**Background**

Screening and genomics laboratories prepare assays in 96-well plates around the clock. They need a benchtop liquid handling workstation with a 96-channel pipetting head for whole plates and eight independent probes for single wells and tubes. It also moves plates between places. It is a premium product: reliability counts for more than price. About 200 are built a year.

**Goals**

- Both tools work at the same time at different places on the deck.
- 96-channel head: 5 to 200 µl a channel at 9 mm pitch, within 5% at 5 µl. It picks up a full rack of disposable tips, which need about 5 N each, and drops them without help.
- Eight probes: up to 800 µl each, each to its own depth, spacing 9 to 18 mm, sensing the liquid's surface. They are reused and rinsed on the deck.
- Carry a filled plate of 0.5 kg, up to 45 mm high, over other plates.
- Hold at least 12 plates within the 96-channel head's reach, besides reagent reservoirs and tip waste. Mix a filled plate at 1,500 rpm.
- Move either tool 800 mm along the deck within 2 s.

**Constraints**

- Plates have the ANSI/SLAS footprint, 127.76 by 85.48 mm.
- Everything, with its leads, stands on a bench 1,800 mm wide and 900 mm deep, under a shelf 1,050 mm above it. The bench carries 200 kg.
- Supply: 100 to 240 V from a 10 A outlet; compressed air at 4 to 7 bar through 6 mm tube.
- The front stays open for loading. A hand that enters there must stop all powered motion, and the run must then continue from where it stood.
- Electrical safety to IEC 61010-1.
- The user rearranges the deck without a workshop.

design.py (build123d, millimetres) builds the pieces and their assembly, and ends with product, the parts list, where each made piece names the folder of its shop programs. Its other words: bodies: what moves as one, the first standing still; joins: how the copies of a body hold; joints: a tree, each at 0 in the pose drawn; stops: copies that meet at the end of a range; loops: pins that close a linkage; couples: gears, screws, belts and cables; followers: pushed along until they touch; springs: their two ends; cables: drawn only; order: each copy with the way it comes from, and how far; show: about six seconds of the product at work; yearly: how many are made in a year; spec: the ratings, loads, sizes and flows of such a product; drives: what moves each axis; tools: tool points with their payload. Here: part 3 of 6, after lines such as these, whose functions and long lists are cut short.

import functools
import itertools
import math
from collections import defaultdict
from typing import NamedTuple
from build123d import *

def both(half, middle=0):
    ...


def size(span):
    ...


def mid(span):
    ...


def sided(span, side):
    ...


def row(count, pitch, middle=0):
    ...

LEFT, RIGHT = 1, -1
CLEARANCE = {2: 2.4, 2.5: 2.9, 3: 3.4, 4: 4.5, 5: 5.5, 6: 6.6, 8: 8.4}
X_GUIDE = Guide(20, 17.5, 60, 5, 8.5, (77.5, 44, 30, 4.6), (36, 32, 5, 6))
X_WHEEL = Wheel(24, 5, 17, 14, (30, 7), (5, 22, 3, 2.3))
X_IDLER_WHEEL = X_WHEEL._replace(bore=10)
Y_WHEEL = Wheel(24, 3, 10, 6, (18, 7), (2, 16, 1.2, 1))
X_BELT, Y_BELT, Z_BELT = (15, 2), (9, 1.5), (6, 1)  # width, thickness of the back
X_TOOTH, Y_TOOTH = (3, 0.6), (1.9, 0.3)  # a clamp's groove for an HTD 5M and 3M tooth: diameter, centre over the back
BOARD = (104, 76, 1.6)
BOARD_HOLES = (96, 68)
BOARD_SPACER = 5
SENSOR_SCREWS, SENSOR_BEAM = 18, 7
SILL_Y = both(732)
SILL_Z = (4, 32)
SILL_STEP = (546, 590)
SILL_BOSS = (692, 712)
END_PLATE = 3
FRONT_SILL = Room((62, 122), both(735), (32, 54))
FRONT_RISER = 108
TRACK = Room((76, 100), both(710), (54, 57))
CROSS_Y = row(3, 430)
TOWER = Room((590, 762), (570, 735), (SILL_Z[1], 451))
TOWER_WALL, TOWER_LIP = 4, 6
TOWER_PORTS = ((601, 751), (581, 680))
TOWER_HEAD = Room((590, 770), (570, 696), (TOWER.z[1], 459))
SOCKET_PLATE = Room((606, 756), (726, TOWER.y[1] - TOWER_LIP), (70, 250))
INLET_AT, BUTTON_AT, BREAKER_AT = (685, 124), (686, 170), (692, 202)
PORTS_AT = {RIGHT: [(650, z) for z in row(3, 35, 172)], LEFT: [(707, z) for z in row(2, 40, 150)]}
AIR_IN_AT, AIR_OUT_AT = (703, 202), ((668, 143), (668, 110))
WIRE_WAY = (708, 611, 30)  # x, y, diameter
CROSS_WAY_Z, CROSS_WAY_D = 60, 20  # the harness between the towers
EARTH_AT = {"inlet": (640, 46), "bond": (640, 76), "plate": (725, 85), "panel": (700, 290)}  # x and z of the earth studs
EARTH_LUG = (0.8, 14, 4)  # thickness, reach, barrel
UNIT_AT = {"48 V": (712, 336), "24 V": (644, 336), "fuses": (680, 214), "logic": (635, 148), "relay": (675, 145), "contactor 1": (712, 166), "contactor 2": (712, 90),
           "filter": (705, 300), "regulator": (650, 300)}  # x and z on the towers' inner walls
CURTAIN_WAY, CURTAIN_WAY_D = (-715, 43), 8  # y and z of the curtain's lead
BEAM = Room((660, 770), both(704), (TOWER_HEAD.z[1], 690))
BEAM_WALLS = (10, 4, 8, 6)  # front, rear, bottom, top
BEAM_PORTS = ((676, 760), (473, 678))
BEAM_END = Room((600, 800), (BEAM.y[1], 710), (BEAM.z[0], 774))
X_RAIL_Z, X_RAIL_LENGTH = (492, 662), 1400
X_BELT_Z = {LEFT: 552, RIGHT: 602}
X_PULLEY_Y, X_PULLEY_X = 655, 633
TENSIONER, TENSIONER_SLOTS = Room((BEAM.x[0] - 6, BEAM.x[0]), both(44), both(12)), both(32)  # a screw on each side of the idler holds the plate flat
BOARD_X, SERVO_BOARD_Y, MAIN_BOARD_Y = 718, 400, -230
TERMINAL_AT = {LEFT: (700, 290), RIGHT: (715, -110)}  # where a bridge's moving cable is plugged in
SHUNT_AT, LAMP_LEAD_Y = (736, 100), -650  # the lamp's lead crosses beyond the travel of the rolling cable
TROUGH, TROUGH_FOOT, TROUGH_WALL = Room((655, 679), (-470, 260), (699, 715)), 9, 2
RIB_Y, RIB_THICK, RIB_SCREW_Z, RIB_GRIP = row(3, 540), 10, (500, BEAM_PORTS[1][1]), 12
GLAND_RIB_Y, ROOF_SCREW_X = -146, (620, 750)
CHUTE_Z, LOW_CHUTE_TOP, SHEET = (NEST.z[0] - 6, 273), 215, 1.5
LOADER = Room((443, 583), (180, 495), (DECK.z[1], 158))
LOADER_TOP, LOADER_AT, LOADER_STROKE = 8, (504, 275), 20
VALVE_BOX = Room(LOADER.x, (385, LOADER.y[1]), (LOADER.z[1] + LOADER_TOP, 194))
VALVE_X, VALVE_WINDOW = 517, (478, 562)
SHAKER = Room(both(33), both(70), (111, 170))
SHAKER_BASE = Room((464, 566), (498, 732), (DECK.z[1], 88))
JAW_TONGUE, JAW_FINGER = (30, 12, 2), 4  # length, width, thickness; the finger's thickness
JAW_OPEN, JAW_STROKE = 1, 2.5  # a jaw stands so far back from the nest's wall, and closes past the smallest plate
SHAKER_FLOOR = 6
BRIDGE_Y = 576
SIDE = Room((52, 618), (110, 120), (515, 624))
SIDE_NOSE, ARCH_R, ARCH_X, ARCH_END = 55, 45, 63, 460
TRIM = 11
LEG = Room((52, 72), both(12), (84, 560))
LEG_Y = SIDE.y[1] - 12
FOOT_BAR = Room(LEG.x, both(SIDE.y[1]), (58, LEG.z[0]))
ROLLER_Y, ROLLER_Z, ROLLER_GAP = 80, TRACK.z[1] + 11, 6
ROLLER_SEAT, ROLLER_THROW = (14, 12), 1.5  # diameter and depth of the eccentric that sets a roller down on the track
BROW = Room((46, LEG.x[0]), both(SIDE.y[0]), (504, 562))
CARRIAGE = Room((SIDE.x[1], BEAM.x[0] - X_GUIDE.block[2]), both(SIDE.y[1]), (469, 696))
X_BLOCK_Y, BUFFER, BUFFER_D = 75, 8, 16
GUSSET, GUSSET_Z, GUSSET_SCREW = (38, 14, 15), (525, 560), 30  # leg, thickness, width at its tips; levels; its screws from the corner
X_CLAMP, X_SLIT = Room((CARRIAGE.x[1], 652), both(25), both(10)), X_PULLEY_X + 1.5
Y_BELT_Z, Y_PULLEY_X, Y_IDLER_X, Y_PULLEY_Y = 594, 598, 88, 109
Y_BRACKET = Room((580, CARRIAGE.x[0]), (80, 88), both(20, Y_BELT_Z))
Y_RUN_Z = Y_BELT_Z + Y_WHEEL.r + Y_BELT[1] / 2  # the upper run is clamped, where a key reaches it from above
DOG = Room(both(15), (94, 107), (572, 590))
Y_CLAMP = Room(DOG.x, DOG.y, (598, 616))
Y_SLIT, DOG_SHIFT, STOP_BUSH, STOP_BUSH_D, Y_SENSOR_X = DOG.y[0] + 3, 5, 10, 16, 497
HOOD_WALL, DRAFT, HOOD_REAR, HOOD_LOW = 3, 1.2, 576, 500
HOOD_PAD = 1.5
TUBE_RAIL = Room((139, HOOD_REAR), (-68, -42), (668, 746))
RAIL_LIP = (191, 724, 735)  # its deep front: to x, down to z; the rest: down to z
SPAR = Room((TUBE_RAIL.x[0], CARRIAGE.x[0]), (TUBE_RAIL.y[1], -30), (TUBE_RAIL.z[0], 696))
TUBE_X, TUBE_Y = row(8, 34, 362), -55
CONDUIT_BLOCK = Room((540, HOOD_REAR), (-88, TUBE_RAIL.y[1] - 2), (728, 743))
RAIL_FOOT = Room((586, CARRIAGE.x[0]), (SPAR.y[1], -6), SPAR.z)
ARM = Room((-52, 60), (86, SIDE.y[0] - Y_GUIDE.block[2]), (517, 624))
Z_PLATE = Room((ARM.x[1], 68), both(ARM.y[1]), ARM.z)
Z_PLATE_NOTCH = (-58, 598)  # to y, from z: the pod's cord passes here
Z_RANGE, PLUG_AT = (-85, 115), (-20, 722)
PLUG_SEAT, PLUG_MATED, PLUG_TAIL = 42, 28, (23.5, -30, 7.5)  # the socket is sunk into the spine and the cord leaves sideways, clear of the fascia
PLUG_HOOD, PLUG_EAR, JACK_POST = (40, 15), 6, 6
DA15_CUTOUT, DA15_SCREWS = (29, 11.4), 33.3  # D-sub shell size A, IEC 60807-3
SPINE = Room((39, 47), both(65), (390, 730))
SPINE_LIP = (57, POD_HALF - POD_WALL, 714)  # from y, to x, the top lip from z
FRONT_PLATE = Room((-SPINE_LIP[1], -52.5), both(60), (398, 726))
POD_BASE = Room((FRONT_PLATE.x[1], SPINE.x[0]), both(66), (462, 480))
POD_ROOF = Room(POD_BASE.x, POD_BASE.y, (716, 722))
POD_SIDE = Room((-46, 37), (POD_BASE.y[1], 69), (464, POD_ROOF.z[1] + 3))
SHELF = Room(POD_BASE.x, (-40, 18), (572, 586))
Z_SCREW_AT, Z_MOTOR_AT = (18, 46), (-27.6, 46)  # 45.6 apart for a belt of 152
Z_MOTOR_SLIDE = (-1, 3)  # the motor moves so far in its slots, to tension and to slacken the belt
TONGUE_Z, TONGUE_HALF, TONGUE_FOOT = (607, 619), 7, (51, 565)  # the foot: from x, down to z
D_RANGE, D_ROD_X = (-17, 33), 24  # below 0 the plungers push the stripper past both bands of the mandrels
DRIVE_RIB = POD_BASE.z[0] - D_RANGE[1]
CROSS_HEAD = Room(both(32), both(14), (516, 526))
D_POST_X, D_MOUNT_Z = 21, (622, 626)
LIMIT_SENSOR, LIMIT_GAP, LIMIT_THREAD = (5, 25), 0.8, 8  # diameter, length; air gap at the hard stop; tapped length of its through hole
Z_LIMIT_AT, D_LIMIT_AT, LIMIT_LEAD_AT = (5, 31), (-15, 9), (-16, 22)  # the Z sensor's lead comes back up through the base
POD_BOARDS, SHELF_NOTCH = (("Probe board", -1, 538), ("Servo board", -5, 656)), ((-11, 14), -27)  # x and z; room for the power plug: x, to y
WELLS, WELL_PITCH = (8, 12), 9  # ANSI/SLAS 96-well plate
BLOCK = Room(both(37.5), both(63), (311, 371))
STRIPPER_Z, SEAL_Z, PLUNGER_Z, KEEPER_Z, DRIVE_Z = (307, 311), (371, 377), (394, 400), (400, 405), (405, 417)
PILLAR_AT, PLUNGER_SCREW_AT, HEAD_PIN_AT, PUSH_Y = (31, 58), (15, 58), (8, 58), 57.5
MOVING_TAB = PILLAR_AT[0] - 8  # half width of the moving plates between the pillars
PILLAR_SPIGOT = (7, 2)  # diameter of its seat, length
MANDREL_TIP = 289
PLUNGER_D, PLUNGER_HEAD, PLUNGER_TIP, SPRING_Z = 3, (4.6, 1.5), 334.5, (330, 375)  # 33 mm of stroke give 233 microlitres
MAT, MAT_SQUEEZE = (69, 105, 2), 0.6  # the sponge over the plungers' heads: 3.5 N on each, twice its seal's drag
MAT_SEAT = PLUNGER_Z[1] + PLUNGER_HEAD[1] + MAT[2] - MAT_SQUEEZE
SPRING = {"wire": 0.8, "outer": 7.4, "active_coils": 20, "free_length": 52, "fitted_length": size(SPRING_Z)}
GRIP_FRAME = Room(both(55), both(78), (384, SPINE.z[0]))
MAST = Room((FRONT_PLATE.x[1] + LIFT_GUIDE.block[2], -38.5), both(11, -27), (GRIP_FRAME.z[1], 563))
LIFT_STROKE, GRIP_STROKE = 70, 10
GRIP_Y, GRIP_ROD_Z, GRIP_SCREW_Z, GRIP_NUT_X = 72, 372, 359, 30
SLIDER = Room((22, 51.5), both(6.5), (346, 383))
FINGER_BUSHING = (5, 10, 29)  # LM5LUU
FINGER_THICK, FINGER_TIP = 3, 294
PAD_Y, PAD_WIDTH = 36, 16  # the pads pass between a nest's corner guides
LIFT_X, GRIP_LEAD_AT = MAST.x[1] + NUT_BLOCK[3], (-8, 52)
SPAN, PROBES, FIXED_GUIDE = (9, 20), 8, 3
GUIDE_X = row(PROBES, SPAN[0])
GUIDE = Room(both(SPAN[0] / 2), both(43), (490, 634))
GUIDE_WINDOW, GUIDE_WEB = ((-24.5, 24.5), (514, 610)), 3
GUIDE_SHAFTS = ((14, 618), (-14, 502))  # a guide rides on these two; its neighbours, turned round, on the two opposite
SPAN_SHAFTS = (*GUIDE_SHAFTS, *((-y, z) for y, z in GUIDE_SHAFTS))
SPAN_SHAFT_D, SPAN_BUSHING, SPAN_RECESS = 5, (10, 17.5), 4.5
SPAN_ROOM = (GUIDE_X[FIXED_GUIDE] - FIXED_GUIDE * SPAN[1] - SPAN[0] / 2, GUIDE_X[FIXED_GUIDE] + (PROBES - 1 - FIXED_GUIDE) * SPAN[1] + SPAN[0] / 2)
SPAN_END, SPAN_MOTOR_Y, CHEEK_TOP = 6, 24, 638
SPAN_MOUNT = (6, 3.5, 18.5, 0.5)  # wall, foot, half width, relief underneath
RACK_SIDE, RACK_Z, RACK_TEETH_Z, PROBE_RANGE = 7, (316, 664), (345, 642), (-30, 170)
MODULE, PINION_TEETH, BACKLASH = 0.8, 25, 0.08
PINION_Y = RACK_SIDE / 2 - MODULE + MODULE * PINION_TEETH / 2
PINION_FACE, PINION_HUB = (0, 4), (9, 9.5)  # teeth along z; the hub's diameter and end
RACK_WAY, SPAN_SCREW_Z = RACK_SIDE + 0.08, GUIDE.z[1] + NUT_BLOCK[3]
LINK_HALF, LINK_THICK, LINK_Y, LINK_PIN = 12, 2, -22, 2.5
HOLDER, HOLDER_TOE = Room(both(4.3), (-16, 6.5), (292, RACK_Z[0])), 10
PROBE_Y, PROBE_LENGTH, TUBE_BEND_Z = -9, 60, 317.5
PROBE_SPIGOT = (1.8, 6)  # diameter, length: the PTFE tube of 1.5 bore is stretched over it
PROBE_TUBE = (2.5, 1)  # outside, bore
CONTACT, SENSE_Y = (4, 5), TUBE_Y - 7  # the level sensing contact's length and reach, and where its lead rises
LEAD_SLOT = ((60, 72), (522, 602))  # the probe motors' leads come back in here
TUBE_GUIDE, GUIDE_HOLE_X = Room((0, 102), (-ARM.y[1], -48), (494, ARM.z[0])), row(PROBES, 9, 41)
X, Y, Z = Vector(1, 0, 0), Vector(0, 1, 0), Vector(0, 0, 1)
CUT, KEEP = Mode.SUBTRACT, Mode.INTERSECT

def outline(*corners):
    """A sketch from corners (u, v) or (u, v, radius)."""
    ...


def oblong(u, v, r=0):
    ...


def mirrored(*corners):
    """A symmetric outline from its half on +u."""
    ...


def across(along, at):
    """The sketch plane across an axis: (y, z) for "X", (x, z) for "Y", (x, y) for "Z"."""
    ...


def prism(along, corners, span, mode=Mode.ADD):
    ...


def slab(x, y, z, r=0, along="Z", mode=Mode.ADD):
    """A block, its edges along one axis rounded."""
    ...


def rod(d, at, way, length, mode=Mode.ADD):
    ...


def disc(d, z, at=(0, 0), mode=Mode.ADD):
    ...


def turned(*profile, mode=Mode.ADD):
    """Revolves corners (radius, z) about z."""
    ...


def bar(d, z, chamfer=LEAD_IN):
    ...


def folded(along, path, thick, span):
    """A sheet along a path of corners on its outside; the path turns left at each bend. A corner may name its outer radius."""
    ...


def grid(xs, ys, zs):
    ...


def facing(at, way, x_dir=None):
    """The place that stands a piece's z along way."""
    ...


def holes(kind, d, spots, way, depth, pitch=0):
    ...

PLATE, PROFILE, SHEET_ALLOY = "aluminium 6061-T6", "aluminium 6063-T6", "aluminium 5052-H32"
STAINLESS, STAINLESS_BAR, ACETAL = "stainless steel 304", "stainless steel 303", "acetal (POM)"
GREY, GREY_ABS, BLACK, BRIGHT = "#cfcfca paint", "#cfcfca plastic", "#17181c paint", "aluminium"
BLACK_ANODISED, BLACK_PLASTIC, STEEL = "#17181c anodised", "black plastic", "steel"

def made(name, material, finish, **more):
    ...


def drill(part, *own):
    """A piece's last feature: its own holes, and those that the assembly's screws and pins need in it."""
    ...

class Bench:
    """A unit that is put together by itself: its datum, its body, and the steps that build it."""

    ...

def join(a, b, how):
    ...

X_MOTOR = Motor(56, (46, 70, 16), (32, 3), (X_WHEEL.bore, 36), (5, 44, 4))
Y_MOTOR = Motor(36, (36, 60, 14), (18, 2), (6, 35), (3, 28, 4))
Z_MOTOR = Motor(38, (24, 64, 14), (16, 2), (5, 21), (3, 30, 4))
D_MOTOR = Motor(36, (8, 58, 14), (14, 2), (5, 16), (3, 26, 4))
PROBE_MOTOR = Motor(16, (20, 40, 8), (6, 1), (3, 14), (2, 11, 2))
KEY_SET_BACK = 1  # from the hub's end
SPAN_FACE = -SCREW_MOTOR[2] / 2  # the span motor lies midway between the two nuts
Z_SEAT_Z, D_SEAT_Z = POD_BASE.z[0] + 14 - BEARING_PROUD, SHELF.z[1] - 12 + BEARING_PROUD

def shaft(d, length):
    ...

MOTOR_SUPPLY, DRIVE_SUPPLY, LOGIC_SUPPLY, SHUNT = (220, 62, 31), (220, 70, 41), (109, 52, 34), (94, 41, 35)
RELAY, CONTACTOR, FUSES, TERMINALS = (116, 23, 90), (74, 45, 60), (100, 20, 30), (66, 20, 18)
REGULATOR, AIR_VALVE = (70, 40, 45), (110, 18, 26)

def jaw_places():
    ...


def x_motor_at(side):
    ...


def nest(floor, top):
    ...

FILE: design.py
@made("Loader top", PLATE, BLACK_ANODISED)
def make_loader_top():
    x, y = LOADER_AT
    with BuildPart() as p:
        slab(LOADER.x, LOADER.y, (LOADER.z[1], VALVE_BOX.z[0]), 3)
        slab(both(17, x), both(54, y), (LOADER.z[1], VALVE_BOX.z[0]), 5, mode=CUT)
        slab(VALVE_WINDOW, both(6, mid(VALVE_BOX.y)), (LOADER.z[1], VALVE_BOX.z[0]), 5, mode=CUT)
        drill(p)
    return p.part


@made("Loader nest", PLATE, BLACK_ANODISED)
def make_loader_nest():
    with BuildPart() as p:
        nest(0, 6)
        drill(p)
    return p.part


@made("Shaker base", PLATE, BLACK_ANODISED)
def make_shaker_base():
    with BuildPart() as p:
        slab(*SHAKER_BASE, 4)
        drill(p)
    return p.part


@made("Shaker plinth", ACETAL, BLACK_PLASTIC)
def make_shaker_plinth():
    with BuildPart() as p:
        slab(SHAKER.x, SHAKER.y, (SHAKER_BASE.z[1], SHAKER.z[0]), 3)
        drill(p)
    return p.part


@made("Shaker nest", PLATE, BLACK_ANODISED)
def make_shaker_nest():
    with BuildPart() as p:
        nest(0, SHAKER_FLOOR)
        for place in jaw_places():
            extrude(place * outline(*oblong((-JAW_STROKE - 2, 30), both(JAW_TONGUE[1] / 2 + 1.5), 3.1)), amount=SHAKER_FLOOR, mode=CUT)
        drill(p)
    return p.part


@made("Valve box", PLATE, GREY)
def make_valve_box():
    with BuildPart() as p:
        slab(*VALVE_BOX, 3)
        slab((VALVE_BOX.x[0] + 10, VALVE_BOX.x[1] - 10), (VALVE_BOX.y[0] + 6, VALVE_BOX.y[1] - 6), VALVE_BOX.z, 8, mode=CUT)
        drill(p)
    return p.part


@made("Valve lid", SHEET_ALLOY, BLACK_ANODISED)
def make_valve_lid():
    with BuildPart() as p:
        slab(VALVE_BOX.x, VALVE_BOX.y, (VALVE_BOX.z[1], VALVE_BOX.z[1] + 5), 3)
        drill(p)
    return p.part


# ================================================================ bridges
def side_plate(side):
    (a, b), (low, top) = SIDE.x, SIDE.z
    with BuildPart() as p:
        prism("Y", [(a, ARCH_END), (ARCH_X, ARCH_END), (ARCH_X, low, ARCH_R), (b, low), (b, top), (a, top, SIDE_NOSE)], sided(SIDE.y, side))
        drill(p)
    return p.part


@made("Belt side plate", PLATE, GREY)
def make_belt_side_plate():
    return side_plate(LEFT)


@made("Sensor side plate", PLATE, GREY)
def make_sensor_side_plate():
    return side_plate(RIGHT)


@made("Trim", ACETAL, BLACK_PLASTIC)
def make_trim():
    low = SIDE.z[0]
    with BuildPart() as p:
        prism("Y", [(ARCH_X, ARCH_END), (ARCH_X + TRIM, ARCH_END, 3), (ARCH_X + TRIM, low - TRIM, ARCH_R - TRIM), (HOOD_REAR, low - TRIM), (HOOD_REAR, low), (ARCH_X, low, ARCH_R)], both(size(SIDE.y) / 2))
        drill(p)
    return p.part


@made("Leg", PLATE, GREY)
def make_leg():
    with BuildPart() as p:
        slab(*LEG, 3)
        slab(both(50, mid(LEG.x)), (SIDE.y[0] - LEG_Y, LEG.y[1]), (ARCH_END, LEG.z[1]), mode=CUT)
        drill(p)
    return p.part


@made("Foot bar", PLATE, GREY)
def make_foot_bar():
    with BuildPart() as p:
        slab(*FOOT_BAR)
        drill(p)
    return p.part


@made("Roller spacer", STAINLESS_BAR, "stainless steel")
def make_roller_spacer():
    d, deep = ROLLER_SEAT
    with BuildPart() as p:  # an eccentric: turned by the roller's screw until the roller bears, then locked by a set screw
        bar(d - 0.03, (-deep, ROLLER_GAP))
        drill(p)
    return p.part


@made("Brow", PLATE, GREY)
def make_brow():
    with BuildPart() as p:
        slab(*BROW, 3, "X")
        drill(p)
    return p.part


@made("Carriage plate", PLATE, BLACK_ANODISED)
def make_carriage_plate():
    with BuildPart() as p:
        slab(*CARRIAGE, 3, "X")
        drill(p)
    return p.part


@made("Gusset", PLATE, BLACK_ANODISED)
def make_gusset():
    leg, thick, tip = GUSSET
    with BuildPart() as p:  # it takes the bridge's sideways moment from a side plate into the carriage plate
        prism("Z", [(2, 0), (leg, 0), (leg, tip, 3), (tip, leg, 3), (0, leg), (0, 2)], both(thick / 2))
        drill(p)
    return p.part


@made("X clamp", PLATE, BRIGHT)
def make_x_clamp():
    with BuildPart() as p:
        slab(*X_CLAMP)
        slab((X_SLIT, X_CLAMP.x[1]), X_CLAMP.y, both(X_BELT[1] / 2), mode=CUT)
        drill(p, holes("blind", X_TOOTH[0], grid(X_CLAMP.x[1], row(10, X_WHEEL.pitch), X_BELT[1] / 2 + X_TOOTH[1]), -X, X_CLAMP.x[1] - X_SLIT))
    return p.part


@made("X flag", SHEET_ALLOY, BLACK_ANODISED)
def make_x_flag():
    with BuildPart() as p:
        slab((CARRIAGE.x[0], BEAM.x[0] + 9), both(12), (CARRIAGE.z[1], CARRIAGE.z[1] + SHEET), 2)
        drill(p)
    return p.part


@made("Y motor bracket", PLATE, BRIGHT)
def make_y_motor_bracket():
    with BuildPart() as p:
        slab(*Y_BRACKET, 2, "Y")
        drill(p, holes("ream", Y_MOTOR.pilot[0], [(Y_PULLEY_X, Y_BRACKET.y[0], Y_BELT_Z)], Y, size(Y_BRACKET.y)))
    return p.part


@made("Y clamp", PLATE, BRIGHT)
def make_y_clamp():
    with BuildPart() as p:
        slab(*Y_CLAMP)
        slab(Y_CLAMP.x, (Y_SLIT, Y_CLAMP.y[1]), both(Y_BELT[1] / 2, Y_RUN_Z), mode=CUT)
        drill(p, holes("blind", Y_TOOTH[0], grid(row(10, Y_WHEEL.pitch), Y_CLAMP.y[1], Y_RUN_Z - Y_BELT[1] / 2 - Y_TOOTH[1]), -Y, Y_CLAMP.y[1] - Y_SLIT))
    return p.part


@made("Y dog", PLATE, BLACK_ANODISED)
def make_y_dog():
    (near, far), (low, top) = sided(DOG.y, RIGHT)[::-1], DOG.z
    vane = both(0.75, -SIDE.y[0] + SENSOR_BEAM)
    with BuildPart() as p:
        prism("X", [(near, low), (near, top), (vane[1], top), (vane[1], top + 11), (vane[0], top + 11), (vane[0], top), (far, top), (far, low)], DOG.x)
        drill(p)
    return p.part


@made("Hood pad", SHEET_ALLOY, GREY)
def make_hood_pad():
    with BuildPart() as p:
        disc(13, (0, HOOD_PAD))
        drill(p)
    return p.part


@made("Tube rail", SHEET_ALLOY, GREY)
def make_tube_rail():
    (a, b), (near, far), (low, top), (step, deep, hem) = *TUBE_RAIL, RAIL_LIP
    with BuildPart() as p:
        folded("X", [(far, low), (far, top), (near, top), (near, deep)], 2, (a, b))
        slab((step, b + 10), both(5, near), (low, hem), 3, "Y", CUT)
        slab((CONDUIT_BLOCK.x[0] - 2, b), both(100), (top - 6, top), mode=CUT)
        slab((CONDUIT_BLOCK.x[0] - 2, b), both(5, near), (low, top), mode=CUT)
        drill(p)
    return p.part


@made("Rail spar", PLATE, GREY)
def make_rail_spar():
    (a, b), (low, top), (c, d), ear = SPAR.x, SPAR.z, CONDUIT_BLOCK.x, CONDUIT_BLOCK.z[1]
    with BuildPart() as p:  # it carries the rail, and its ear the conduit
        prism("Y", [(a, low), (b, low), (b, top), (d, top, 6), (d, ear, 2), (c, ear, 2), (c, top, 6), (a, top)], SPAR.y)
        drill(p)
    return p.part


@made("Rail foot", PLATE, BRIGHT)
def make_rail_foot():
    with BuildPart() as p:
        slab(*RAIL_FOOT)
        drill(p)
    return p.part


@made("Conduit block", PLATE, BLACK_ANODISED)
def make_conduit_block():
    with BuildPart() as p:
        slab(*CONDUIT_BLOCK, 3)
        drill(p)
    return p.part


# ================================================================ multichannel pod
def arm(span, y, top=ARM.z[1], nose=25):
    with BuildPart() as p:
        prism("Y", [(span[0], ARM.z[0]), (span[1], ARM.z[0]), (span[1], top), (span[0], top, nose)], y)
        drill(p)
    return p.part


@made("Clamp arm", PLATE, BLACK_ANODISED)
def make_clamp_arm():
    return arm(ARM.x, ARM.y)


@made("Dog arm", PLATE, BLACK_ANODISED)
def make_dog_arm():
    return arm(ARM.x, sided(ARM.y, RIGHT))


@made("Z plate", PLATE, BLACK_ANODISED)
def make_z_plate():
    (near, far), (low, top), (y, z) = Z_PLATE.y, Z_PLATE.z, Z_PLATE_NOTCH
    with BuildPart() as p:
        prism("X", [(near, low, 2), (far, low, 2), (far, top, 2), (y, top, 6), (y, z, 6), (near, z, 2)], Z_PLATE.x)
        drill(p)
    return p.part


@made("Tongue", PLATE, BRIGHT)
def make_tongue():
    (x, y), (under, top), (heel, toe), face = Z_SCREW_AT, TONGUE_Z, TONGUE_FOOT, Z_PLATE.x[0]
    with BuildPart() as p:  # the foot takes the nut's moment into the Z plate
        prism("Y", [(x, under), (heel, under, 4.1), (heel, toe), (face, toe), (face, top), (x, top)], both(TONGUE_HALF, y))
        slab((x - 16, x + 19), both(19, y), TONGUE_Z)
        drill(p, holes("ream", 22, [(x, y, top)], -Z, size(TONGUE_Z)))
    return p.part

@made("Spine", PLATE, BLACK_ANODISED)
def make_spine():
    lip, back, brim = SPINE_LIP
    with BuildPart() as p:
        slab((SPINE.x[0], back), SPINE.y, SPINE.z)
        slab((SPINE.x[1], back), both(lip), (SPINE.z[0] - 20, brim), 6, "X", CUT)
        slab(SPINE.x, both(TONGUE_HALF + 3.5, Z_SCREW_AT[1] - 0.5), (TONGUE_Z[0] - Z_RANGE[1], TONGUE_Z[1] - Z_RANGE[0]), 2.6, "X", CUT)
        slab((PLUG_SEAT, back), both(PLUG_HOOD[0] / 2 + 1, PLUG_AT[0]), (brim - 4, SPINE.z[1] + 10), 3.1, "X", CUT)  # the plug's well
        slab(SPINE.x, both(DA15_CUTOUT[0] / 2, PLUG_AT[0]), both(DA15_CUTOUT[1] / 2, PLUG_AT[1]), 3.1, "X", CUT)
        drill(p)
    return p.part


@made("Front plate", PLATE, BLACK_ANODISED)
def make_front_plate():
    with BuildPart() as p:
        slab(*FRONT_PLATE, 3, "X")
        for z in ((492, 560), (598, 704)):
            slab(FRONT_PLATE.x, both(42), z, 8, "X", CUT)
        drill(p)
    return p.part


def pillar_corners(z):
    return grid(both(PILLAR_AT[0]), both(PILLAR_AT[1]), z)


@made("Pod base", PLATE, BLACK_ANODISED)
def make_pod_base():
    low, top = POD_BASE.z
    with BuildPart() as p:
        slab(*POD_BASE)
        slab((POD_BASE.x[0] - 10, MAST.x[1] + 1), (MAST.y[0] - 4, MAST.y[1] + 4), POD_BASE.z, 4, mode=CUT)
        drill(p, holes("ream", 15.03, grid(both(D_ROD_X), 0, top), -Z, top - low), holes("ream", 22, [(*Z_SCREW_AT, low)], Z, Z_SEAT_Z - low),
              holes("drill", 18, [(*Z_SCREW_AT, top)], -Z, top - Z_SEAT_Z), holes("drill", 6, [*grid(GRIP_LEAD_AT[0], both(GRIP_LEAD_AT[1]), top), (*LIMIT_LEAD_AT, top)], -Z, top - low),
              holes("ream", PILLAR_SPIGOT[0], pillar_corners(low), Z, PILLAR_SPIGOT[1] + 1), holes("drill", CLEARANCE[4], pillar_corners(top), -Z, top - low))
    return p.part


def retainer(length, width, bore):
    with BuildPart() as p:
        slab(both(length / 2), both(width / 2), (0, 3), 4)
        disc(bore, (0, 3), mode=CUT)
        drill(p)
    return p.part


@made("Z retainer", SHEET_ALLOY, BRIGHT)
def make_z_retainer():
    return retainer(38, 24, 18)


@made("D retainer", SHEET_ALLOY, BRIGHT)
def make_d_retainer():
    return retainer(32, 20, 14)


@made("Shelf", PLATE, BLACK_ANODISED)
def make_shelf():
    low, top = SHELF.z
    with BuildPart() as p:
        slab(*SHELF)
        slab(SHELF_NOTCH[0], (SHELF.y[0] - 10, SHELF_NOTCH[1]), SHELF.z, 4.1, mode=CUT)
        drill(p, holes("ream", 17, [(0, 0, top)], -Z, top - D_SEAT_Z), holes("drill", 13.5, [(0, 0, low)], Z, D_SEAT_Z - low), holes("ream", 10, [(LIFT_X, mid(MAST.y), top)], -Z, top - low))
    return p.part


@made("Pod roof", PLATE, BLACK_ANODISED)
def make_pod_roof():
    (low, top), (x, y), (d, circle, _) = POD_ROOF.z, Z_MOTOR_AT, Z_MOTOR.screws
    with BuildPart() as p:
        slab(*POD_ROOF)
        prism("Z", [(-40, -54, 8), (26, -54, 8), (26, -40, 2), (50, -40), (50, 0), (-40, 0, 8)], POD_ROOF.z, CUT)
        with BuildSketch(across("Z", low)), Locations((x + mid(Z_MOTOR_SLIDE), y)):  # slots for the motor's pilot and screws
            SlotCenterToCenter(size(Z_MOTOR_SLIDE), Z_MOTOR.pilot[0] + 0.1)
            with PolarLocations(circle / 2, 4, 45, rotate=False):
                SlotCenterToCenter(size(Z_MOTOR_SLIDE), CLEARANCE[d] + 0.1)
        extrude(amount=top - low, mode=CUT)
        drill(p, holes("ream", 12.99, [(*Z_SCREW_AT, top)], -Z, 5), holes("drill", 11.5, [(*Z_SCREW_AT, low)], Z, 1))
    return p.part


@made("Pod side", SHEET_ALLOY, BLACK_ANODISED)
def make_pod_side():
    with BuildPart() as p:
        slab(POD_SIDE.x, both(size(POD_SIDE.y) / 2), POD_SIDE.z, 3, "Y")
        drill(p)
    return p.part


@made("Motor post", PLATE, BRIGHT)
def make_motor_post():
    return shaft(7, D_MOUNT_Z[0] - SHELF.z[1])


@made("D motor plate", SHEET_ALLOY, BRIGHT)
def make_d_motor_plate():
    with BuildPart() as p:
        slab(both(D_POST_X + 5), both(14), D_MOUNT_Z, 4)
        drill(p, holes("ream", D_MOTOR.pilot[0], [(0, 0, D_MOUNT_Z[1])], -Z, size(D_MOUNT_Z)))
    return p.part


@made("Cross head", PLATE, BRIGHT)
def make_cross_head():
    with BuildPart() as p:
        slab(*CROSS_HEAD, 6)
        drill(p, holes("ream", 15, [(0, 0, CROSS_HEAD.z[1])], -Z, size(CROSS_HEAD.z)))
    return p.part


@made("Pillar", STAINLESS_BAR, "stainless steel")
def make_pillar():
    length, (seat, spigot) = POD_BASE.z[0] - SEAL_Z[1], PILLAR_SPIGOT
    with BuildPart() as p:  # its spigots line the head up with the drive
        disc(8, (0, length))
        bar(seat - 0.03, (-spigot, length + spigot))
        drill(p)
    return p.part


def wells(z):
    return grid(row(WELLS[0], WELL_PITCH), row(WELLS[1], WELL_PITCH), z)


def push_rods(z):
    return grid(0, both(PUSH_Y), z)


def key_ways(z):
    """Where the key reaches the plunger screws from below."""
    return grid(both(PLUNGER_SCREW_AT[0]), both(PLUNGER_SCREW_AT[1]), z)


def head_outline():
    """The head's fixed plates; the chamfer marks the corner of well A1."""
    (a, b), (c, d) = BLOCK.x, BLOCK.y
    return [(a, c, 2), (b, c, 2), (b, d - 2), (b - 2, d), (a, d, 2)]


def moving_outline():
    """The head's moving plates, notched for the pillars."""
    a, b, c, d = BLOCK.x[1] - 1, BLOCK.y[1], MOVING_TAB, PILLAR_AT[1] - 4.6
    return mirrored((c, -b, 2), (c, -d, 3.1), (a, -d, 2), (a, d, 2), (c, d, 3.1), (c, b, 2))


@made("Head block", PLATE, BLACK_ANODISED)
def make_head_block():
    low, top = BLOCK.z
    with BuildPart() as p:
        prism("Z", head_outline(), BLOCK.z)
        drill(p, holes("drill", 3.4, wells(top), -Z, top - low), holes("flat", 4.6, wells(top), -Z, 1.3), holes("ream", 4, wells(low), Z, 6.5),
              holes("drill", 5.1, push_rods(top), -Z, top - low), holes("flat", 8, push_rods(top), -Z, top - SPRING_Z[0]), holes("drill", 6, key_ways(top), -Z, top - low))
    return p.part


@made("Seal plate", PLATE, BLACK_ANODISED)
def make_seal_plate():
    top, thick = SEAL_Z[1], size(SEAL_Z)
    with BuildPart() as p:
        prism("Z", head_outline(), SEAL_Z)
        drill(p, holes("drill", 3.3, wells(top), -Z, thick), holes("sink", 4.1, wells(top), -Z, 0), holes("drill", 8, push_rods(top), -Z, thick), holes("drill", 6, key_ways(top), -Z, thick),
              holes("ream", PILLAR_SPIGOT[0], pillar_corners(top), -Z, PILLAR_SPIGOT[1] + 1), holes("drill", CLEARANCE[4], pillar_corners(top), -Z, thick))
    return p.part


@made("Stripper plate", STAINLESS, "stainless steel")
def make_stripper_plate():
    top, thick = STRIPPER_Z[1], size(STRIPPER_Z)
    with BuildPart() as p:
        prism("Z", moving_outline(), STRIPPER_Z)
        drill(p, holes("drill", 5.4, wells(top), -Z, thick), holes("drill", 6, key_ways(top), -Z, thick))
    return p.part


@made("Plunger plate", PLATE, BLACK_ANODISED)
def make_plunger_plate():
    with BuildPart() as p:  # each plunger floats sideways, and is centred by its own seal
        prism("Z", moving_outline(), PLUNGER_Z)
        drill(p, holes("drill", 3.5, wells(PLUNGER_Z[1]), -Z, size(PLUNGER_Z)))
    return p.part


@made("Plunger keeper", PLATE, BRIGHT)
def make_plunger_keeper():
    with BuildPart() as p:  # it stands on two lands, with the mat between them
        prism("Z", moving_outline(), (MAT_SEAT, KEEPER_Z[1]))
        for side in (LEFT, RIGHT):
            slab(both(MOVING_TAB), sided((MAT[1] / 2 + 0.5, BLOCK.y[1]), side), (KEEPER_Z[0], MAT_SEAT), 2)
        drill(p)
    return p.part


@made("Plunger mat", "foam", "#b5533c rubber")
def make_plunger_mat():
    with BuildPart() as p:  # self-adhesive firm silicone sponge: it keeps every head, thick or thin, on the plate without end play, and lets it slide
        slab(both(MAT[0] / 2), both(MAT[1] / 2), (MAT_SEAT - MAT[2], MAT_SEAT), 2)
    return p.part


@made("Drive plate", PLATE, BRIGHT)
def make_drive_plate():
    with BuildPart() as p:
        prism("Z", moving_outline(), DRIVE_Z)
        slab(both(32), both(10), (DRIVE_Z[1], DRIVE_RIB), 6)
        drill(p)
    return p.part


@made("Plunger", STAINLESS, "stainless steel")
def make_plunger():
    r, length, (head, thick) = PLUNGER_D / 2, PLUNGER_Z[1] + PLUNGER_HEAD[1] - PLUNGER_TIP, PLUNGER_HEAD
    with BuildPart() as p:
        turned((0, -length), (r - 0.3, -length), (r, 0.8 - length), (r, -thick), (head / 2, -thick), (head / 2, 0), (0, 0))
    return p.part


@made("Mandrel", STAINLESS_BAR, "stainless steel")
def make_mandrel():
    tip = MANDREL_TIP - BLOCK.z[0]
    with BuildPart() as p:  # two narrow bands carry the tip
        turned((0, tip), (1.8, tip), (2.3, tip + 2), (2.3, tip + 3), (2.05, tip + 4), (2.05, tip + 9), (2.45, tip + 10), (2.45, tip + 11), (2.2, tip + 12),
               (2.2, -4), (2.45, -3), (2.45, 0), (2.015, 0), (2.015, 5.6), (1.8, 6), (0, 6))
        drill(p, holes("drill", 2, [(0, 0, 6)], -Z, 6 - tip))
    return p.part


@made("Push rod", STAINLESS_BAR, "stainless steel")
def make_push_rod():
    length, neck = PLUNGER_Z[0] - STRIPPER_Z[1], SPRING_Z[1] - STRIPPER_Z[1]
    with BuildPart() as p:
        turned((0, 0), (2.2, 0), (2.5, 0.3), (2.5, neck), (3.75, neck), (3.75, length), (0, length))
        drill(p)
    return p.part


@made("Stripper spring", STAINLESS, "stainless steel")
def make_stripper_spring():
    with BuildPart() as p:
        turned(*oblong((SPRING["outer"] / 2 - SPRING["wire"], SPRING["outer"] / 2), (0, SPRING["fitted_length"])))
    return p.part


@made("Mast", PLATE, BRIGHT)
def make_mast():
    (a, b), (low, top) = MAST.x, MAST.z
    with BuildPart() as p:
        prism("Y", [(GRIP_FRAME.x[0] + 2, low), (b, low), (b, top), (a, top), (a, low + 7), (GRIP_FRAME.x[0] + 2, low + 7)], MAST.y)
        drill(p)
    return p.part


@made("Gripper frame", PLATE, BLACK_ANODISED)
def make_gripper_frame():
    with BuildPart() as p:
        slab(*GRIP_FRAME, 8)
        slab(both(BLOCK.x[1] + 1), both(BLOCK.y[1] + 1), GRIP_FRAME.z, 3.1, mode=CUT)
        drill(p)
    return p.part


@made("Hanger", PLATE, BLACK_ANODISED)
def make_hanger():
    top, seat = GRIP_FRAME.z[0], GRIP_SCREW_Z + 6
    with BuildPart() as p:
        prism("X", [(-8, top), (-8, GRIP_SCREW_Z - 16), (-5, GRIP_SCREW_Z - 16), (-5, seat), (6, seat), (6, top)], both(SLIDER.x[0] - GRIP_STROKE))
        drill(p, holes("ream", 4.97, [(GRIP_STROKE - SLIDER.x[0], 0, GRIP_ROD_Z)], X, 2 * (SLIDER.x[0] - GRIP_STROKE)))
    return p.part


@made("Slider", ACETAL, BLACK_PLASTIC)
def make_slider():
    a, b = SLIDER.x
    with BuildPart() as p:
        slab(*SLIDER, 1.5, "X")
        drill(p, holes("ream", FINGER_BUSHING[1] - 0.04, [(b, 0, GRIP_ROD_Z)], -X, b - a), holes("ream", 7, [(b, 0, GRIP_SCREW_Z)], -X, b - GRIP_NUT_X), holes("drill", 5, [(a, 0, GRIP_SCREW_Z)], X, b - a))
    return p.part


@made("Finger", PLATE, BRIGHT)
def make_finger():
    span, (low, top), reach = (SLIDER.x[1], SLIDER.x[1] + FINGER_THICK), SLIDER.z, GRIP_Y + 5.5
    near, far = both(PAD_WIDTH / 2 + 0.5, PAD_Y)
    with BuildPart() as p:
        prism("X", mirrored((near, FINGER_TIP + 16, 3), (near, FINGER_TIP, 1), (far, FINGER_TIP, 1), (far, low - 12, 6), (far + 16, low - 1, 6), (reach, low - 1, 2), (reach, top + 0.5, 2)), span)
        drill(p, holes("drill", 6, grid(span[0], both(GRIP_Y), GRIP_ROD_Z), X, FINGER_THICK))
    return p.part


@made("Finger pad", "rubber NBR", "black rubber")
def make_finger_pad():
    with BuildPart() as p:
        slab((SLIDER.x[1] - 1.5, SLIDER.x[1]), both(PAD_WIDTH / 2), (FINGER_TIP + 0.5, FINGER_TIP + 11))
    return p.part


# ================================================================ eight-probe pod
@made("Clamp cheek", PLATE, BLACK_ANODISED)
def make_clamp_cheek():
    return arm(SPAN_ROOM, ARM.y, CHEEK_TOP, 0)


@made("Dog cheek", PLATE, BLACK_ANODISED)
def make_dog_cheek():
    return arm(SPAN_ROOM, sided(ARM.y, RIGHT), CHEEK_TOP, 0)


def span_end(end):
    face, (low, top), half = SPAN_ROOM[end > 0], ARM.z, ARM.y[1]
    with BuildPart() as p:
        prism("X", mirrored((30, GUIDE.z[0] + 2, 4), (42, low, 6), (half, low, 2), (half, top + 4, 2)), tuple(sorted((face, face + end * SPAN_END))))
        slab(both(100), both(26), GUIDE_WINDOW[1], 6, "X", CUT)
        for s in (LEFT, RIGHT):
            slab(both(100), sided(LEAD_SLOT[0], s), LEAD_SLOT[1], 4.5, "X", CUT)
        for y, z in SPAN_SHAFTS:  # room for the end guide's bushings
            rod(SPAN_BUSHING[0] + 1, (face, y, z), end * X, SPAN_RECESS, CUT)
        drill(p)
    return p.part


@made("Span front", PLATE, BLACK_ANODISED)
def make_span_front():
    return span_end(-1)


@made("Span rear", PLATE, BLACK_ANODISED)
def make_span_rear():
    return span_end(1)


def guide_frame(seat):
    (low, top), (sill, head) = GUIDE.z, GUIDE_WINDOW[1]
    with BuildPart() as p:
        slab(*GUIDE)
        slab(GUIDE.x, *GUIDE_WINDOW, 3.1, "X", CUT)
        for side in (1, -1):
            slab(sided((GUIDE_WEB / 2, SPAN[0]), side), both(50), GUIDE_WINDOW[1], mode=CUT)
        drill(p, holes("ream", seat, [(GUIDE.x[0], y, z) for y, z in GUIDE_SHAFTS], X, SPAN[0]),
              holes("drill", SPAN_BUSHING[0] + 0.5, [(GUIDE.x[0], -y, z) for y, z in GUIDE_SHAFTS], X, SPAN[0]),  # the neighbours' bushings reach in here
              holes("drill", RACK_SIDE, [(0, 0, top)], -Z, top - head), holes("drill", RACK_SIDE, [(0, 0, low)], Z, sill - low), holes("ream", LINK_PIN, grid(0, both(-LINK_Y), top), -Z, 6))
        slab(both(RACK_WAY / 2), both(RACK_WAY / 2), GUIDE.z, mode=CUT)
    return p.part


@made("Probe guide", PLATE, "#26272b anodised")
def make_probe_guide():
    return guide_frame(SPAN_BUSHING[0] + 0.03)


@made("Fixed guide", PLATE, "#26272b anodised")
def make_fixed_guide():
    return guide_frame(SPAN_SHAFT_D + 0.03)


@made("Motor tab", PLATE, BRIGHT)
def make_motor_tab():
    with BuildPart() as p:
        slab((RACK_SIDE / 2 + 1 - PINION_Y, GUIDE.y[1] - PINION_Y), both(10), (0, 3), 2)
        drill(p, holes("ream", PROBE_MOTOR.pilot[0], [(0, 0, 3)], -Z, 3))
    return p.part


def tooth_gap():
    """A rack's gap across its teeth: half widths at the tip and at the root."""
    half, slope = math.pi * MODULE / 4 + BACKLASH / 2, math.tan(math.radians(20))
    return half + MODULE * slope, half - 1.25 * MODULE * slope


RACK_GAPS = [RACK_TEETH_Z[0] + (k + 0.5) * math.pi * MODULE for k in range(int(size(RACK_TEETH_Z) / math.pi / MODULE))]


@made("Rack", "steel C45", "blackened steel")
def make_rack():
    half, (tip, root) = RACK_SIDE / 2, tooth_gap()
    floor = half - 2.25 * MODULE
    teeth = [c for z in RACK_GAPS for c in ((half, z - tip), (floor, z - root), (floor, z + root), (half, z + tip))]
    with BuildPart() as p:
        prism("X", [(-half, RACK_Z[0]), (half, RACK_Z[0]), *teeth, (half, RACK_Z[1]), (-half, RACK_Z[1])], both(half))
        drill(p)
    return p.part


def gear_outline():
    """Involute teeth, one of them on +x."""
    r, angle = MODULE * PINION_TEETH / 2, math.radians(20)
    base = r * math.cos(angle)
    involute = lambda a: math.tan(a) - a
    half = lambda at: (math.pi * MODULE / 2 - BACKLASH) / (2 * r) + involute(angle) - involute(math.acos(min(base / at, 1)))
    flank = [r - 1.25 * MODULE, base, (base + r) / 2, r, r + MODULE / 2, r + MODULE]
    tooth = [*((at, -half(at)) for at in flank), *((at, half(at)) for at in flank[::-1])]
    return [(at * math.cos(a + k * math.tau / PINION_TEETH), at * math.sin(a + k * math.tau / PINION_TEETH)) for k in range(PINION_TEETH) for at, a in tooth]


@made("Pinion", "brass C360", "brass")
def make_pinion():
    with BuildPart() as p:
        prism("Z", gear_outline(), PINION_FACE)
        disc(PINION_HUB[0], (PINION_FACE[1], PINION_HUB[1]))
        drill(p, holes("ream", PROBE_MOTOR.shaft[0] + 0.02, [(0, 0, 0)], Z, PINION_HUB[1]))
    return p.part


def link(end_hole):
    with BuildPart() as p:
        with BuildSketch():
            SlotCenterToCenter(2 * LINK_HALF, 6)
        extrude(amount=LINK_THICK)
        drill(p, holes("ream", LINK_PIN + 0.05, [(0, 0, LINK_THICK)], -Z, LINK_THICK), holes("ream", end_hole, grid(both(LINK_HALF), 0, LINK_THICK), -Z, LINK_THICK))
    return p.part


@made("Lower link", STAINLESS, "stainless steel")
def make_lower_link():
    return link(LINK_PIN)


@made("Upper link", STAINLESS, "stainless steel")
def make_upper_link():
    return link(LINK_PIN + 0.05)


def link_pin(length):
    r = LINK_PIN / 2 + 0.01
    with BuildPart() as p:
        turned((0, -length), (r - 0.2, -length), (r, 0.3 - length), (r, 0), (2.25, 0), (2.25, 1), (0, 1))
    return p.part


@made("Centre pin", STAINLESS_BAR, "stainless steel")
def make_centre_pin():
    return link_pin(2 * LINK_THICK + 5)


@made("End pin", STAINLESS_BAR, "stainless steel")
def make_end_pin():
    return link_pin(2 * LINK_THICK)


@made("Span motor mount", PLATE, BRIGHT)
def make_span_motor_mount():
    low, (wall, foot, half, relief), (near, far) = GUIDE.z[1], SPAN_MOUNT, both(SPAN[0] / 2, GUIDE_X[FIXED_GUIDE])
    back, top = SPAN_FACE - wall, SPAN_SCREW_Z + 11.5
    with BuildPart() as p:  # it stands on the fixed guide, and clears the guides that slide under it
        prism("Y", [(back, low + relief), (near, low + relief), (near, low), (far, low), (far, low + foot), (SPAN_FACE, low + foot), (SPAN_FACE, top), (back, top)], both(half, SPAN_MOTOR_Y))
        drill(p, holes("ream", 10, [(back, SPAN_MOTOR_Y, SPAN_SCREW_Z)], X, wall))
    return p.part


@made("Probe holder", ACETAL, BLACK_PLASTIC)
def make_probe_holder():
    (near, far), (low, top) = HOLDER.y, HOLDER.z
    toe = low + HOLDER_TOE
    with BuildPart() as p:  # the probe passes through its toe; no liquid touches it
        prism("X", [(near, low), (far, low), (far, top + 4), (-far, top + 4), (-far, toe), (near, toe)], HOLDER.x)
        slab(HOLDER.x, both(RACK_SIDE / 2 + 0.03), (top, top + 4), mode=CUT)  # the rack's foot sits in this groove
        drill(p, holes("ream", PROBE_TUBE[0] + 0.02, [(0, PROBE_Y, low)], Z, HOLDER_TOE))
    return p.part


@made("Probe", "stainless steel 316", "stainless steel")
def make_probe():
    (r, bore), (d, length) = (d / 2 for d in PROBE_TUBE), PROBE_SPIGOT
    top = HOLDER_TOE + length
    with BuildPart() as p:  # one straight bore from the tip into the tube, which seals at the spigot's very end
        turned((bore, -PROBE_LENGTH), (0.8, -PROBE_LENGTH), (r, 5 - PROBE_LENGTH), (r, HOLDER_TOE), (d / 2, HOLDER_TOE + 0.5), (d / 2, top - 1.5), (0.75, top), (bore, top))
    return p.part


@made("Tube guide", ACETAL, BLACK_PLASTIC)
def make_tube_guide():
    with BuildPart() as p:
        slab(*TUBE_GUIDE, 3)
        drill(p, holes("drill", 4, grid(GUIDE_HOLE_X, TUBE_Y, TUBE_GUIDE.z[1]), -Z, size(TUBE_GUIDE.z)), holes("drill", 3, grid(GUIDE_HOLE_X, SENSE_Y, TUBE_GUIDE.z[1]), -Z, size(TUBE_GUIDE.z)))
    return p.part


# ================================================================ how it goes together
JOINTS, COUPLES, LOOPS, STOPS, DRIVES, FOLLOWERS, SPRINGS = [], [], [], [], [], [], []
HAND, LUGS, LIMITS = {LEFT: "left", RIGHT: "right"}, defaultdict(list), []
HALF_TURN = Rot(0, 0, 180)


def joint(bench, name, kind, on, moves, at, axis, span=None, **more):
    JOINTS.append({"name": name, "type": kind, "on": on, "moves": moves, "at": [round(v, 3) for v in (bench.datum * Pos(at)).position], "axis": bench.turn(axis), **({"range": list(span)} if span else {}), **more})


def spins(bench, copy, on, at, axis):
    joint(bench, copy.body, "hinge", on, copy.body, at, axis)


def couple(follows, drive, between, **how):
    COUPLES.append({"follows": follows, "drive": drive, "between": [c.name for c in between], **how})


def stops(name, span, *pairs):
    STOPS.extend({"joint": name, "at": at, "between": [c.name for c in pair]} for at, pair in zip(span, pairs))


def driven(name, motor, rated, peak, speed, **more):
    DRIVES.append({"joint": name, "by": [c.name for c in motor], "rated": rated, "peak": peak, "speed": speed, **more})


def every(name, value):
    return {f"{name} {k + 1}": value for k in range(PROBES)}


def per_mm(radius):
    return round(math.degrees(1 / radius), 4)


def mount_rail(bench, piece, guide, length, place, into, wall=None, bite=None, body=None):
    way = (place * Pos(Z)).position - place.position
    copy = bench.put(piece, place, way, body=body)
    spots = [(place * Pos(x, 0, 0)).position for x in row(int((length - 10) // guide.pitch) + 1, guide.pitch)]
    bench.screw(guide.screw, spots, way, copy, into, guide.height - guide.sunk, sunk=guide.sunk, wall=wall, bite=bite)
    return copy


def screw_to_blocks(bench, guide, blocks, plate, thick, head="Cap", then=()):
    along, wide, d, deep = guide.holes
    for block in blocks:
        place = bench.datum.inverse() * block.place
        spots = [(place * Pos(p)).position for p in grid(both(along / 2), both(wide / 2), guide.block[2])]
        sunk = d + 0.5 if head == "Cap" else 0.5
        bench.screw(d, spots, (place * Pos(Z)).position - place.position, plate, block, thick - sunk, head, sunk, bite=deep, then=then)


def mount_motor(bench, piece, motor, place, through, thick, body, head="Cap", spin=0, travel=60):
    """Case and shaft from behind the plate, screws from its front."""
    way = (place * Pos(Z)).position - place.position
    case = bench.put(piece, place, -way, travel)
    axle = bench.put(piece + " shaft", place * Rot(0, 0, spin), body=body, too=True)
    d, circle, count = motor.screws
    spots = [(place * Rot(0, 0, (k + 0.5) * 360 / count) * Pos(circle / 2, 0, 0)).position for k in range(count)]
    bench.screw(d, spots, way, through, case, thick, head, bite=1.7 * d)
    return case, axle


def mount_pulley(bench, piece, wheel, place, body):
    """Hub first onto the shaft; a set screw bears on the shaft's flat. On a keyed pulley a second one, square to it, bears on the key."""
    way, out, keyed = [(place * Pos(v)).position - place.position for v in (-Z, X, -Y)]
    d, level, rim = 4 if wheel.bore > 8 else 3, wheel.length - wheel.hub[1] / 2, wheel.hub[0] / 2
    if wheel.key:
        floor = wheel.bore / 2 - wheel.key[2]
        bench.put(piece.replace("pulley", "key"), place * Pos(0, -floor, wheel.length - KEY_SET_BACK) * Rot(180, 0, 0), keyed, 4, body)
    copy, flat = bench.put(piece, place, way, 30, body), wheel.bore / 2 - 0.5
    bench.grub(d, 8 if wheel.bore > 8 else 5, (place * Pos(flat, 0, level)).position, out, copy, rim - flat)
    if wheel.key:
        back = floor + wheel.key[0]
        bench.grub(d, 6 if wheel.bore > 8 else 5, (place * Pos(0, -back, level)).position, keyed, copy, rim - back)
    return copy


def mount_idler(bench, piece, wheel, d, foot, place, into, body, throw=0, **tapped):
    way, top = place.position - (place * Pos(Z)).position, wheel.width + 2 + foot
    copy = bench.put(piece, place, way, body=body)
    axle = bench.put(piece + " axle", place, too=True)
    bench.screw(d, [(place * Pos(0, throw, top)).position], way, axle, into, top - 1, "Button", **tapped)
    return copy


def mount_bearing(bench, piece, place, way, body):
    outer = bench.put(piece, place, way, 25)
    bench.put(piece + " inner ring", place, body=body, too=True)
    return outer


def mount_earth(bench, name, y, way, sheet, thick, *leads):
    """A stud, clinched into a plain hole from the sheet's far face. The paint is masked round it; a toothed washer bites the bare metal, and two nuts lock the lugs."""
    at = Vector(EARTH_AT[name][0], y, EARTH_AT[name][1])
    bench.hole(sheet, "drill", 4, at, way, thick)
    join(bench.put("Earth stud", facing(at, way), -way, 20), sheet, "press")
    at += way * thick
    for piece, high, along in (("Earth washer", 0.5, X), *(("Earth lug", EARTH_LUG[0], lead) for lead in leads), *[("Earth nut", 3.2, X)] * 2):
        copy = bench.put(piece, facing(at, way, along), way, 16)
        at += way * high
        if piece == "Earth lug":
            LUGS[name].append((copy.place, way))


def mount_unit(bench, piece, body, place, into, wall, way=None, travel=40):
    """A cased unit, by the screws through its ears."""
    out = (place * Pos(Z)).position - place.position
    unit = bench.put(piece, place, way or out, travel)
    bench.screw(3, [(place * Pos(x, 0, 0)).position for x in both(body[0] / 2 - 4)], out, unit, into, 2, wall=wall, bite=min(wall or 6, 6))


def mount_board(bench, piece, place, into, wall, then=()):
    way = (place * Pos(Z)).position - place.position
    spots = [(place * Pos(p)).position for p in grid(both(BOARD_HOLES[0] / 2), both(BOARD_HOLES[1] / 2), 0)]
    bench.puts("Board spacer", [facing(p, way) for p in spots], way=way, travel=10)
    copy = bench.put(piece, place * Pos(0, 0, BOARD_SPACER), way, 20)
    bench.screw(3, spots, way, copy, into, BOARD_SPACER + BOARD[2], "Button", wall=wall, bite=min(wall + 0.5, 6), then=then)
    return copy


def mount_sensor(bench, place, into):
    way = (place * Pos(Z)).position - place.position
    copy = bench.put("Home sensor", place, way, 15)
    bench.screw(3, [(place * Pos(14, y, 0)).position for y in both(SENSOR_SCREWS / 2)], way, copy, into, 3, "Button", bite=5)


def mount_limit(bench, at, way, into, thick, target):
    """A barrel switch through a plate: screwed in until its gap is right, then locked. Its lead leaves from the plate's far side."""
    at, (d, length) = Vector(at), LIMIT_SENSOR
    bench.hole(into, "thread", d, at, -way, LIMIT_THREAD + 1, 0.5)
    bench.hole(into, "blind", d + 1, at - way * thick, way, thick - LIMIT_THREAD)
    LIMITS.append(bench.put("Limit sensor", facing(Vector(at.X, at.Y, target) - way * LIMIT_GAP, way), way, length))
    bench.put("Sensor nut", facing(at, way), way, length)


TOWER_UNITS = {
    LEFT: dict.fromkeys(("regulator", "filter"), ("Air regulator", REGULATOR)),
    RIGHT: {"logic": ("Logic supply", LOGIC_SUPPLY), "48 V": ("Motor supply", MOTOR_SUPPLY), "24 V": ("Drive supply", DRIVE_SUPPLY), "fuses": ("Fuse block", FUSES),
            "relay": ("Safety relay", RELAY), "contactor 1": ("Contactor", CONTACTOR), "contactor 2": ("Contactor", CONTACTOR)},
}


def build_tower(side):
    hand, out = HAND[side].title(), side * Y
    bench, plate = Bench(f"{HAND[side]} tower"), Bench(f"{HAND[side]} sockets")
    post = bench.put(f"{hand} tower")
    wall = side * (TOWER.y[0] + TOWER_WALL)
    join(bench.put("Harness grommet", facing((mid(TOWER.x), wall, CROSS_WAY_Z), out), out, 170), post, "press")
    if side == RIGHT:
        join(bench.put("Lead grommet", facing((TOWER.x[0] + TOWER_WALL, *CURTAIN_WAY), X), path=[[20, 0, 0], [0, 0, -30]]), post, "press")
        for name, leads in (("inlet", [-X]), ("bond", [-X, X])):
            mount_earth(bench, name, side * TOWER.y[0], out, post, TOWER_WALL, *leads)
    for name, (piece, body) in TOWER_UNITS[side].items():
        x, z = UNIT_AT[name]
        mount_unit(bench, piece, body, facing((x, wall, z), out, X if name == "fuses" else Z), post, TOWER_WALL, *((Z, 370) if piece.endswith("supply") else (out, 170)))
    sheet, face, thick = plate.put("Power plate" if side == RIGHT else "Air plate"), side * SOCKET_PLATE.y[1], size(SOCKET_PLATE.y)
    sockets = plate.puts("Data socket", [facing((x, face, z), out) for x, z in PORTS_AT[side]], way=out)
    for socket, (x, z) in zip(sockets, PORTS_AT[side]):
        plate.screw(3, grid(x, face, both(12.5, z)), out, socket, sheet, 1, "Button", wall=thick)
    if side == RIGHT:
        mount_earth(plate, "plate", face, -out, sheet, thick, -X)
        for piece, (x, z), spread in (("Mains inlet", INLET_AT, 19), ("Breaker", BREAKER_AT, 15)):
            unit = plate.put(piece, facing((x, face, z), out), out)
            plate.screw(3, grid(both(spread, x), face, z), out, unit, sheet, 3, "Flush", wall=thick)
        plate.stud("Stop button", [(BUTTON_AT[0], face, BUTTON_AT[1])], out, sheet, thick)
    else:
        for piece, spots in (("Air coupling", (AIR_IN_AT, AIR_OUT_AT[0])), ("Spare outlet", AIR_OUT_AT[1:])):
            plate.stud(piece, [(x, face, z) for x, z in spots], out, sheet, thick)
    bench.take(plate, Z, 400)
    bench.screw(3, grid((615, 747), face, (105, 238)), out, post, sheet, TOWER_LIP, "Flush", wall=thick)
    head = bench.put(f"{hand} tower head")
    bench.screw(6, grid(TOWER_PORTS[0], sided(TOWER_PORTS[1], side), TOWER.z[1]), Z, head, post, size(TOWER_HEAD.z), "Flush")
    return bench, post, head, sockets


def build_base():
    bench = Bench("base")
    rear = bench.put("Rear sill")
    bars = bench.puts("Cross bar", [Pos(0, y, 0) for y in CROSS_Y], way=-X)
    levels = (43, 63)
    for copy, y in zip(bars, CROSS_Y):
        bench.screw(6, grid(SILL_STEP[0], y, levels), X, rear, copy, size(SILL_STEP))
    front = bench.put("Front sill", way=-X)
    riser = FRONT_SILL.x[1] - FRONT_RISER
    for copy, y in zip(bars, CROSS_Y):
        for z, sunk in zip(levels, (size(FRONT_SILL.x) - riser, 0)):
            bench.screw(6, grid(FRONT_SILL.x[1], y, z), -X, front, copy, riser, sunk=sunk)
    track = bench.put("Track")
    bench.screw(3, grid(TRACK.x[1] - 6, row(6, 276), TRACK.z[0]), Z, track, front, size(TRACK.z), "Flush")
    bench.stud("Rear foot", grid(mid(SILL_BOSS), CROSS_Y, SILL_Z[0]), -Z, rear)
    bench.stud("Front foot", grid(mid(FRONT_SILL.x), (-400, 30, 400), FRONT_SILL.z[0]), -Z, front)
    build_pumps(bench, rear)
    towers = {}
    for side in (LEFT, RIGHT):
        end = bench.put("Sill end", Pos(0, side * (SILL_Y[1] + END_PLATE / 2), 0), side * Y)
        bench.screw(4, [(mid(SILL_BOSS), side * SILL_Y[1], 18), (mid(SILL_STEP), side * SILL_Y[1], 63)], side * Y, end, rear, END_PLATE, "Button")
        unit, post, *_ = towers[side] = build_tower(side)
        bench.take(unit)
        bench.screw(6, grid(TOWER_PORTS[0], sided(TOWER_PORTS[1], side), TOWER.z[0]), -Z, rear, post, 6, bite=14)
    return bench, rear, front, bars, track, towers


def x_run(side):
    """The height of the belt run that draws a bridge."""
    return X_BELT_Z[side] - side * (X_WHEEL.r + X_BELT[1] / 2)

def build_beam():
    bench, face = Bench("beam"), BEAM.x[0]
    beam = bench.put("Beam")
    for z in X_RAIL_Z:
        mount_rail(bench, "X rail", X_GUIDE, X_RAIL_LENGTH, facing((face, 0, z), -X, Y), beam, BEAM_WALLS[0])
    blocks, drives, ends = {}, {}, {}
    for side, hand in HAND.items():
        blocks[side] = [copy for offset in (-X_BLOCK_Y, X_BLOCK_Y) for copy in
                        bench.puts("X block", [facing((face, side * (BRIDGE_Y + offset), z), -X, Y) for z in X_RAIL_Z], way=side * Y, travel=260, body=f"{hand} bridge")]
    for side, hand in HAND.items():
        at = x_motor_at(side)
        motor = mount_motor(bench, "X motor", X_MOTOR, facing(at, -X), beam, BEAM_WALLS[0], f"{hand} X pulley", travel=160)
        wheel = mount_pulley(bench, "X pulley", X_WHEEL, facing((X_PULLEY_X, at.Y, at.Z), X), f"{hand} X pulley")
        plate = bench.put("Tensioner", Pos(0, -at.Y, at.Z) * Rot(0 if side == LEFT else 180, 0, 0), -X)
        idler = mount_idler(bench, "X idler", X_IDLER_WHEEL, 5, 2, facing((X_PULLEY_X, -at.Y, at.Z), X), plate, f"{hand} X idler", wall=size(TENSIONER.x), bite=6)
        band = bench.put("X belt", facing((X_PULLEY_X + 1 + X_WHEEL.width / 2, -X_PULLEY_Y, at.Z), X), in_place="wound")
        # The belt's ends are laid in the clamp's grooves and locked while it is slack and the beam's front is open; then the idler is drawn tight
        clamp = bench.put("X clamp", Pos(0, side * BRIDGE_Y, x_run(side)) * Rot(0 if side == LEFT else 180, 0, 0), -X, body=f"{hand} bridge")
        for y in both(8, side * BRIDGE_Y):
            bench.grub(3, 6, (X_SLIT + 5, y, x_run(side) - side * X_BELT[1] / 2), -side * Z, clamp, X_CLAMP.z[1] - X_BELT[1] / 2)
        bench.screw(5, grid(face, [side * y - at.Y for y in TENSIONER_SLOTS], at.Z), -X, [], beam, size(TENSIONER.x), wall=BEAM_WALLS[0])
        spins(bench, wheel, "frame", (X_PULLEY_X + 10, at.Y, at.Z), X)
        spins(bench, idler, "frame", (X_PULLEY_X + 10, -at.Y, at.Z), X)
        couple(idler.body, wheel.body, (idler, wheel), belt=band.name)
        drives[side] = motor, wheel, band, clamp
        mount_sensor(bench, Pos(face + 1, side * BRIDGE_Y, BEAM.z[1]), beam)
        mount_board(bench, "Servo board", facing((BOARD_X, side * SERVO_BOARD_Y, BEAM.z[1]), Z, Y), beam, BEAM_WALLS[3])
        mount_unit(bench, "Terminal block", TERMINALS, facing((*TERMINAL_AT[side], BEAM.z[1]), Z, Y), beam, BEAM_WALLS[3])
        join(bench.put("Riser grommet", Pos(WIRE_WAY[0], side * WIRE_WAY[1], BEAM.z[1])), beam, "press")
    mount_unit(bench, "Shunt regulator", SHUNT, facing((*SHUNT_AT, BEAM.z[1]), Z, Y), beam, BEAM_WALLS[3])
    floor = TROUGH.z[0] + TROUGH_WALL - BEAM.z[1]
    bench.screw(3, grid(TROUGH.x[1] - TROUGH_FOOT + 3, row(4, 220, mid(TROUGH.y)), BEAM.z[1]), Z, bench.put("Cable trough"), beam, floor, "Flush")
    mount_board(bench, "Main board", facing((BOARD_X, MAIN_BOARD_Y, BEAM.z[1]), Z, Y), beam, BEAM_WALLS[3])
    for side, hand in HAND.items():
        ends[side] = bench.put(f"{hand.title()} beam end", way=side * Y)
        bench.screw(6, grid(BEAM_PORTS[0], side * BEAM.y[1], BEAM_PORTS[1]), side * Y, ends[side], beam, size(BEAM_END.y))
    ribs = bench.puts("Cover rib", [Pos(0, y, 0) for y in (*RIB_Y, GLAND_RIB_Y)], way=X)
    for rib, y in zip(ribs, (*RIB_Y, GLAND_RIB_Y)):
        for z, wall in zip(RIB_SCREW_Z, (BEAM_WALLS[1], None)):
            bench.screw(4, grid(BEAM.x[1], y, z), X, rib, beam, RIB_GRIP, wall=wall)
    return bench, beam, blocks, drives, ends, ribs
